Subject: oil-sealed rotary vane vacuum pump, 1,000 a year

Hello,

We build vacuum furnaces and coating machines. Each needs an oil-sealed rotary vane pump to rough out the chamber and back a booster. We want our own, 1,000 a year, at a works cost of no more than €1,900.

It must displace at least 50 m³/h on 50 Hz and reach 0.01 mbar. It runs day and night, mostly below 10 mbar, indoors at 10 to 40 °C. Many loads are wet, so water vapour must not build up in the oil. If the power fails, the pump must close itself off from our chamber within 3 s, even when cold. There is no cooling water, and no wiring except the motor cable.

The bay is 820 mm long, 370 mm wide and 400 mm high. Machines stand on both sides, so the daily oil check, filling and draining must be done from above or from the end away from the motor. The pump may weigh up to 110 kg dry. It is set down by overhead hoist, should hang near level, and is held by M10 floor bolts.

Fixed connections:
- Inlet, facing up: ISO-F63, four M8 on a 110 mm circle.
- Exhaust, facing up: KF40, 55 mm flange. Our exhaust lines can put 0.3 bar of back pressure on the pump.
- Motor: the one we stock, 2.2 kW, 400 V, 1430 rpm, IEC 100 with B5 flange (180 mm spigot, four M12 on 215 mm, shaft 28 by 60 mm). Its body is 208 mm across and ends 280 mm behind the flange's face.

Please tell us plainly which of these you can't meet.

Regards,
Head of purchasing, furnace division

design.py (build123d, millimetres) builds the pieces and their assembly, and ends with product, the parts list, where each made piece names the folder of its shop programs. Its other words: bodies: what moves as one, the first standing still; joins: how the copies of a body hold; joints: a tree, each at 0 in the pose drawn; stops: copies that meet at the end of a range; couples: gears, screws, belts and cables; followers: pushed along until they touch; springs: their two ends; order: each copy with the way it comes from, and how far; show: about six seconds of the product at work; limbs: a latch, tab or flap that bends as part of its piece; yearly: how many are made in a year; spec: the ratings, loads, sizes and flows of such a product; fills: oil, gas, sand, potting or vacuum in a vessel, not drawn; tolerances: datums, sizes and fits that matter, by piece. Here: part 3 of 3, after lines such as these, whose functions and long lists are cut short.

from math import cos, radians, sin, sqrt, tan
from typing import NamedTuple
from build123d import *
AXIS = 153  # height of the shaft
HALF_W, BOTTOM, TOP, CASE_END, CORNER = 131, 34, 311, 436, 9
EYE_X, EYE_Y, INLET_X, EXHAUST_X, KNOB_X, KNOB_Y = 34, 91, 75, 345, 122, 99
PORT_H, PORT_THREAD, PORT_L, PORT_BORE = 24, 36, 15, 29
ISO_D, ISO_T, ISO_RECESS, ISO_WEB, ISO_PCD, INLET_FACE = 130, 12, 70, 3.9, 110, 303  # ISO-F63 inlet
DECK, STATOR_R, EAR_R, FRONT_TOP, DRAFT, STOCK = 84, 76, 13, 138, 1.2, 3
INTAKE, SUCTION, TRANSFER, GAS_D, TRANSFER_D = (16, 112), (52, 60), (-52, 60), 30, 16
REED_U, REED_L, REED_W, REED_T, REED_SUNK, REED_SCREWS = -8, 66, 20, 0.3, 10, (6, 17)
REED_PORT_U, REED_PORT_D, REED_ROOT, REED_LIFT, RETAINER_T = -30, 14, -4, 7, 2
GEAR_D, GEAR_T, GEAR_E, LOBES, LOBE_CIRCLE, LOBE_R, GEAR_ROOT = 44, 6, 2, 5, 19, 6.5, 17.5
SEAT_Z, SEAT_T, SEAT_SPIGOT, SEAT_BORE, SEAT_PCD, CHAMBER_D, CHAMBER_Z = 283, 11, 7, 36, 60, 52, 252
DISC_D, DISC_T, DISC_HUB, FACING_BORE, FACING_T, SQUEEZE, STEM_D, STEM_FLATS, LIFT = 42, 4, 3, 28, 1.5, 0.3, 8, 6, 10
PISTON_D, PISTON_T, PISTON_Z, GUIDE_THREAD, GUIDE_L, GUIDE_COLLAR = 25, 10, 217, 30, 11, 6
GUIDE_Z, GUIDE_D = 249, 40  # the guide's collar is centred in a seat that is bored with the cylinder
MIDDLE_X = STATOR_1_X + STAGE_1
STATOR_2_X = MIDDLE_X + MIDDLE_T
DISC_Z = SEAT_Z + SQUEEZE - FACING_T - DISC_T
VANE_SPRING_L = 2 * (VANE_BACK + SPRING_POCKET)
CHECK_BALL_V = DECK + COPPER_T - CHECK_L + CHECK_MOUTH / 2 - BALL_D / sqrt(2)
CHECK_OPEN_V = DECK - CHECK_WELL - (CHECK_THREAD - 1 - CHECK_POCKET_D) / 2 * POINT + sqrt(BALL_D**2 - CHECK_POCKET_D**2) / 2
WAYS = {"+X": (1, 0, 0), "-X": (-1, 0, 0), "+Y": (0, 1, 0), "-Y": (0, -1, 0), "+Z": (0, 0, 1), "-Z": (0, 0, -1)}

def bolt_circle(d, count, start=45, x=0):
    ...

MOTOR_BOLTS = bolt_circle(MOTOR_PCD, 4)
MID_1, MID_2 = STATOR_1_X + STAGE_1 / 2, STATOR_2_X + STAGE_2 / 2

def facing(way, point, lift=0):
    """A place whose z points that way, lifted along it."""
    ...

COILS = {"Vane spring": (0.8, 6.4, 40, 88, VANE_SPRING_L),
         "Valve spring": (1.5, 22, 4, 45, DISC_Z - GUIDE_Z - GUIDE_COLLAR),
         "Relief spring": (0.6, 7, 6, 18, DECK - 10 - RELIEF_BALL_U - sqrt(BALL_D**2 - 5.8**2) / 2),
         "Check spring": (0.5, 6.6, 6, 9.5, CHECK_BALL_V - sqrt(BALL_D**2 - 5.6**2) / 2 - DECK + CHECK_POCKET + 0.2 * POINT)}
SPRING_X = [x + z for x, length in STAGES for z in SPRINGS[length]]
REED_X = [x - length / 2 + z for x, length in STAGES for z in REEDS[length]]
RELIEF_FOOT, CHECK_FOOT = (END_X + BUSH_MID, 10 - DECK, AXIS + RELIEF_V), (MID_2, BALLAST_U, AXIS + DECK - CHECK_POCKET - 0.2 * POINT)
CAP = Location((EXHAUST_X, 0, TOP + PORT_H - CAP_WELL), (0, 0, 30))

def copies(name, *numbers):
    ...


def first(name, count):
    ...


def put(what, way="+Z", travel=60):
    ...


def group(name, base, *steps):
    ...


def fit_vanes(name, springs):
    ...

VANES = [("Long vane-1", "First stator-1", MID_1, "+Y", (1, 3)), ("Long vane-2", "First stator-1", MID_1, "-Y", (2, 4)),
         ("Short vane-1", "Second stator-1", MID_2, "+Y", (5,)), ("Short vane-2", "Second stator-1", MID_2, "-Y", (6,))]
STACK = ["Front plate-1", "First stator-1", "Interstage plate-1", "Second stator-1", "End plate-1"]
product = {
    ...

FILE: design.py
    "stops": [{"joint": "inlet valve", "at": 0, "between": ["Valve facing-1", "Valve seat-1"]},
              {"joint": "inlet valve", "at": LIFT, "between": ["Valve piston-1", "Support-1"]},
              {"joint": "relief valve", "at": 0, "between": ["Valve ball-1", "End plate-1"]},
              {"joint": "check valve", "at": 0, "between": ["Valve ball-2", "Check seat-1"]},
              {"joint": "check valve", "at": CHECK_BALL_V - CHECK_OPEN_V, "between": ["Valve ball-2", "Second stator-1"]},
              {"joint": "ballast", "at": 0, "between": ["Ballast knob-1", "Support-1"]}],
    "couples": [{"follows": "oil pump", "drive": "shaft", "ratio": (LOBES - 1) / LOBES, "between": ["Outer gear-1", "Inner gear-1"]}],
    "followers": [{"joint": vane.lower(), "between": [vane, bore], "toward": 1} for vane, bore, *_ in VANES],
    "limbs": [{"name": f"reed {k + 1}", "of": f"Reed-{k + 1}", "box": [[-REED_L, -REED_W, -1], [REED_ROOT, REED_W, 1]],
               "at": [x, REED_ROOT, AXIS + DECK - REED_SUNK + REED_T], "axis": WAYS["-X"], "range": [0, REED_LIFT]} for k, x in enumerate(REED_X)],
    "springs": [
        *[{"copy": f"Vane spring-{k + 1}", "from": [f"{size} vane-2", [x, -VANE_SPRING_L / 2, AXIS]], "to": [f"{size} vane-1", [x, VANE_SPRING_L / 2, AXIS]]}
          for k, (x, size) in enumerate(zip(SPRING_X, ["long"] * 4 + ["short"] * 2))],
        {"copy": "Valve spring-1", "from": ["frame", [INLET_X, 0, GUIDE_Z + GUIDE_COLLAR]], "to": ["valve", [INLET_X, 0, DISC_Z]]},
        *[{"copy": f"{name}-1", "from": ["frame", foot], "to": [ball, tuple(facing(way, foot, COILS[name][-1]).position)]}
          for name, ball, foot, way in [("Relief spring", "relief ball", RELIEF_FOOT, "+Y"), ("Check spring", "check ball", CHECK_FOOT, "+Z")]],
    ],
    "order": [
        {"put": ["Support-1"]},
        group("near rail", "Rail-1", put(copies("Rail post", 1, 2))), put("@near rail", "-Z"),
        group("far rail", "Rail-2", put(copies("Rail post", 3, 4))), put("@far rail", "-Z"), put(first("Rail screw", 4), "-Z"),
        group("piston", "Valve piston-1", put("Stem O-ring-1")), put("@piston", travel=110),
        put("Guide O-ring-1", travel=80), put("Valve guide-1", travel=90), put("Valve spring-1", travel=80),
        group("disc", "Valve disc-1", put("Valve facing-1")), put("@disc"), put("Disc ring-1"), put("Disc screw-1"),
        group("seat", "Valve seat-1", put("Seat O-ring-1")), put("@seat"), put("Inlet screen-1"), put(first("Seat screw", 3)),
        put(["Module O-ring-1", "Intake O-ring-1", "Pilot O-ring-1", "Case O-ring-1", "Tube fitting-3"], "+X"),
        group("module", "Front plate-1", put("Bush-1", "+X"), put("Duct plug-1"), put("Stack O-ring-1", "+X"),
              put(["Tube fitting-1", *copies("Dowel", 1, 2)], "+X"), put("First rotor-1", "+X", 130), *fit_vanes("Long vane", (1, 2, 3, 4)),
              put("First stator-1", "+X", 250), put([*first("Long dowel", 2), "Stack O-ring-2"], "+X", 120),
              group("interstage", "Interstage plate-1", put("Bush-2", "+X"), put("Duct plug-2"), put("Plug ring-4", "+Y"), put("Plug-4", "+Y")),
              put("@interstage", "+X", 120), put("Key-2"), put("Second rotor-1", "+X", 80), *fit_vanes("Short vane", (5, 6)),
              put("Stack O-ring-3", "+X", 80), put("Second stator-1", "+X", 80), put("Stack O-ring-4", "+X"),
              put(first("Reed", 4)), put(first("Reed retainer", 4)), put(first("Reed screw", 8)),
              group("end", "End plate-1", put("Bush-3", "-X"), put("Valve ball-1", "-Y"), put("Relief spring-1", "-Y"), put("Relief screw-1", "-Y"),
                    put("Oil strainer-1", "-Z"), put("Tube fitting-2"), put("Oil tube-1")),
              put("@end", "+X"), put(first("Tie rod", 4), "+X", 280), put(first("Tie washer", 4), "+X"), put(first("Tie nut", 4), "+X"),
              put("Inner gear-1", "+X"), put("Outer gear-1", "+X"), put("Oil pump cover-1", "+X"), put(first("Cover screw", 3), "+X"),
              put("Check spring-1"), put("Valve ball-2"), put("Check ring-1"), put("Check seat-1"), put("Tube fitting-4"), put("Ballast tube-1"),
              put("Shaft seal-1", "-X", 90), put("Shaft seal-2", "-X", 90), put("Key-1")),  # the seals go on over a fitting sleeve
        put("@module", "+X", 120), put(first("Module screw", 4), "+X"),
        group("baffle", "Baffle-1", put("Mist filter-1", "-Z")), put("@baffle", "+X", 250), put(first("Baffle screw", 4)),
        put("Pump hub-1", "-X", 120), put("Hub screw-2", "-Y", 140),
        group("case", "Oil case-1", put("Sight O-ring-1", "+X"), put("Sight glass-1", "+X"), put("Sight frame-1", "+X"), put(first("Sight screw", 2), "+X"),
              put("Plug ring-3", "+X"), put("Plug-3", "+X"), put(first("Plug ring", 2)), put(first("Plug", 2)), put("Port O-ring-1"), put("Exhaust port-1")),
        put("@case", "+X", 300), {"put": copies("Case screw", 1, 2), "path": [[-40, 0, 0], [0, -40, 0]]},
        {"put": copies("Case screw", 3, 4), "path": [[-40, 0, 0], [0, 40, 0]]}, put(first("Motor stud", 4), "-X"),
        {"group": "drive", "steps": [{"put": ["Motor-1", "Motor cowl-1", "Motor plate-1", "Motor shaft-1"]}, put("Motor adapter-1", "+X"),
                                     group("fan", "Motor hub-1", put("Fan-1", "-X"), put(first("Fan washer", 3), "-X"), put(first("Fan screw", 3), "-X")),
                                     put("@fan", "+X"), put("Hub screw-1", "+Y", 80), put("Coupling spider-1", "+X")]},
        put("@drive", "-X", 120),
        *[{"put": [f"{name}-{k}"], "path": [[-off, 0, 0], [0, 0, round(v / 2.5)]]}
          for k, (_, v) in enumerate(MOTOR_BOLTS, 1) for name, off in (("Motor washer", 20), ("Motor nut", 17))],
        put("Hood-1", travel=300), put(copies("Hood screw", 1, 2, 3, 4), "-Y"), put(copies("Hood screw", 5, 6, 7, 8), "+Y"),
        put("Ballast O-ring-1"), group("knob", "Ballast knob-1", put("Friction O-ring-1", "-Z")), put("@knob"), put(first("Eye bolt", 3)),
        put(["Centring ring-1", "Centring seal-1"]), put("Inlet blank-1"), put(first("Inlet washer", 4)), put(first("Inlet screw", 4)),
        put("Exhaust cap-1"), *[{"put": [f"Cap screw-{k}"], "from": [x, y, 0], "travel": 30} for k, (x, y) in enumerate(bolt_circle(2, 2, CAP.orientation.Z), 1)],
    ],
    "show": [{"move": {"ballast": 720}, "seconds": 2},
             {"move": {"shaft": 360, "inlet valve": LIFT}, "seconds": 1}, {"move": {"shaft": 1800}, "seconds": 3, "steady": True}],
    "fills": [{"in": "Oil case-1", "of": "mineral oil", "litres": 4}],
    "spec": {
        "mates": [["Support-1", "ISO-F63 flange", [INLET_X, 0, INLET_FACE], WAYS["+Z"]],
                  ["Exhaust port-1", "KF40 flange", [EXHAUST_X, 0, TOP + PORT_H], WAYS["+Z"]]],
        "vacuum": ["Support-1", "Inlet blank-1", "Valve seat-1", *STACK], "mbar": 0.005, "meets": ["air", "water vapour"],
        "range_c": [10, 40], "rpm": 1430, "volts": 400, "watts": 2200, "grams": 100000,
        "loads": [{"joint": "shaft", "newton_metres": 14.7}, {"in": "Oil case-1", "bar": 0.35}],
        "flows": [{"of": "air", "in": [INLET_X, 0, SEAT_Z + 7], "out": [MID_1, 58, AXIS + 10], "open": {"inlet valve": LIFT}, "shut": {"inlet valve": 0}},
                  {"of": "air", "in": [MIDDLE_X - 8, TRANSFER[0], AXIS + TRANSFER[1]], "out": [STATOR_2_X + 7, SUCTION[0], AXIS + SUCTION[1]], "bore": 12}],
    },
}
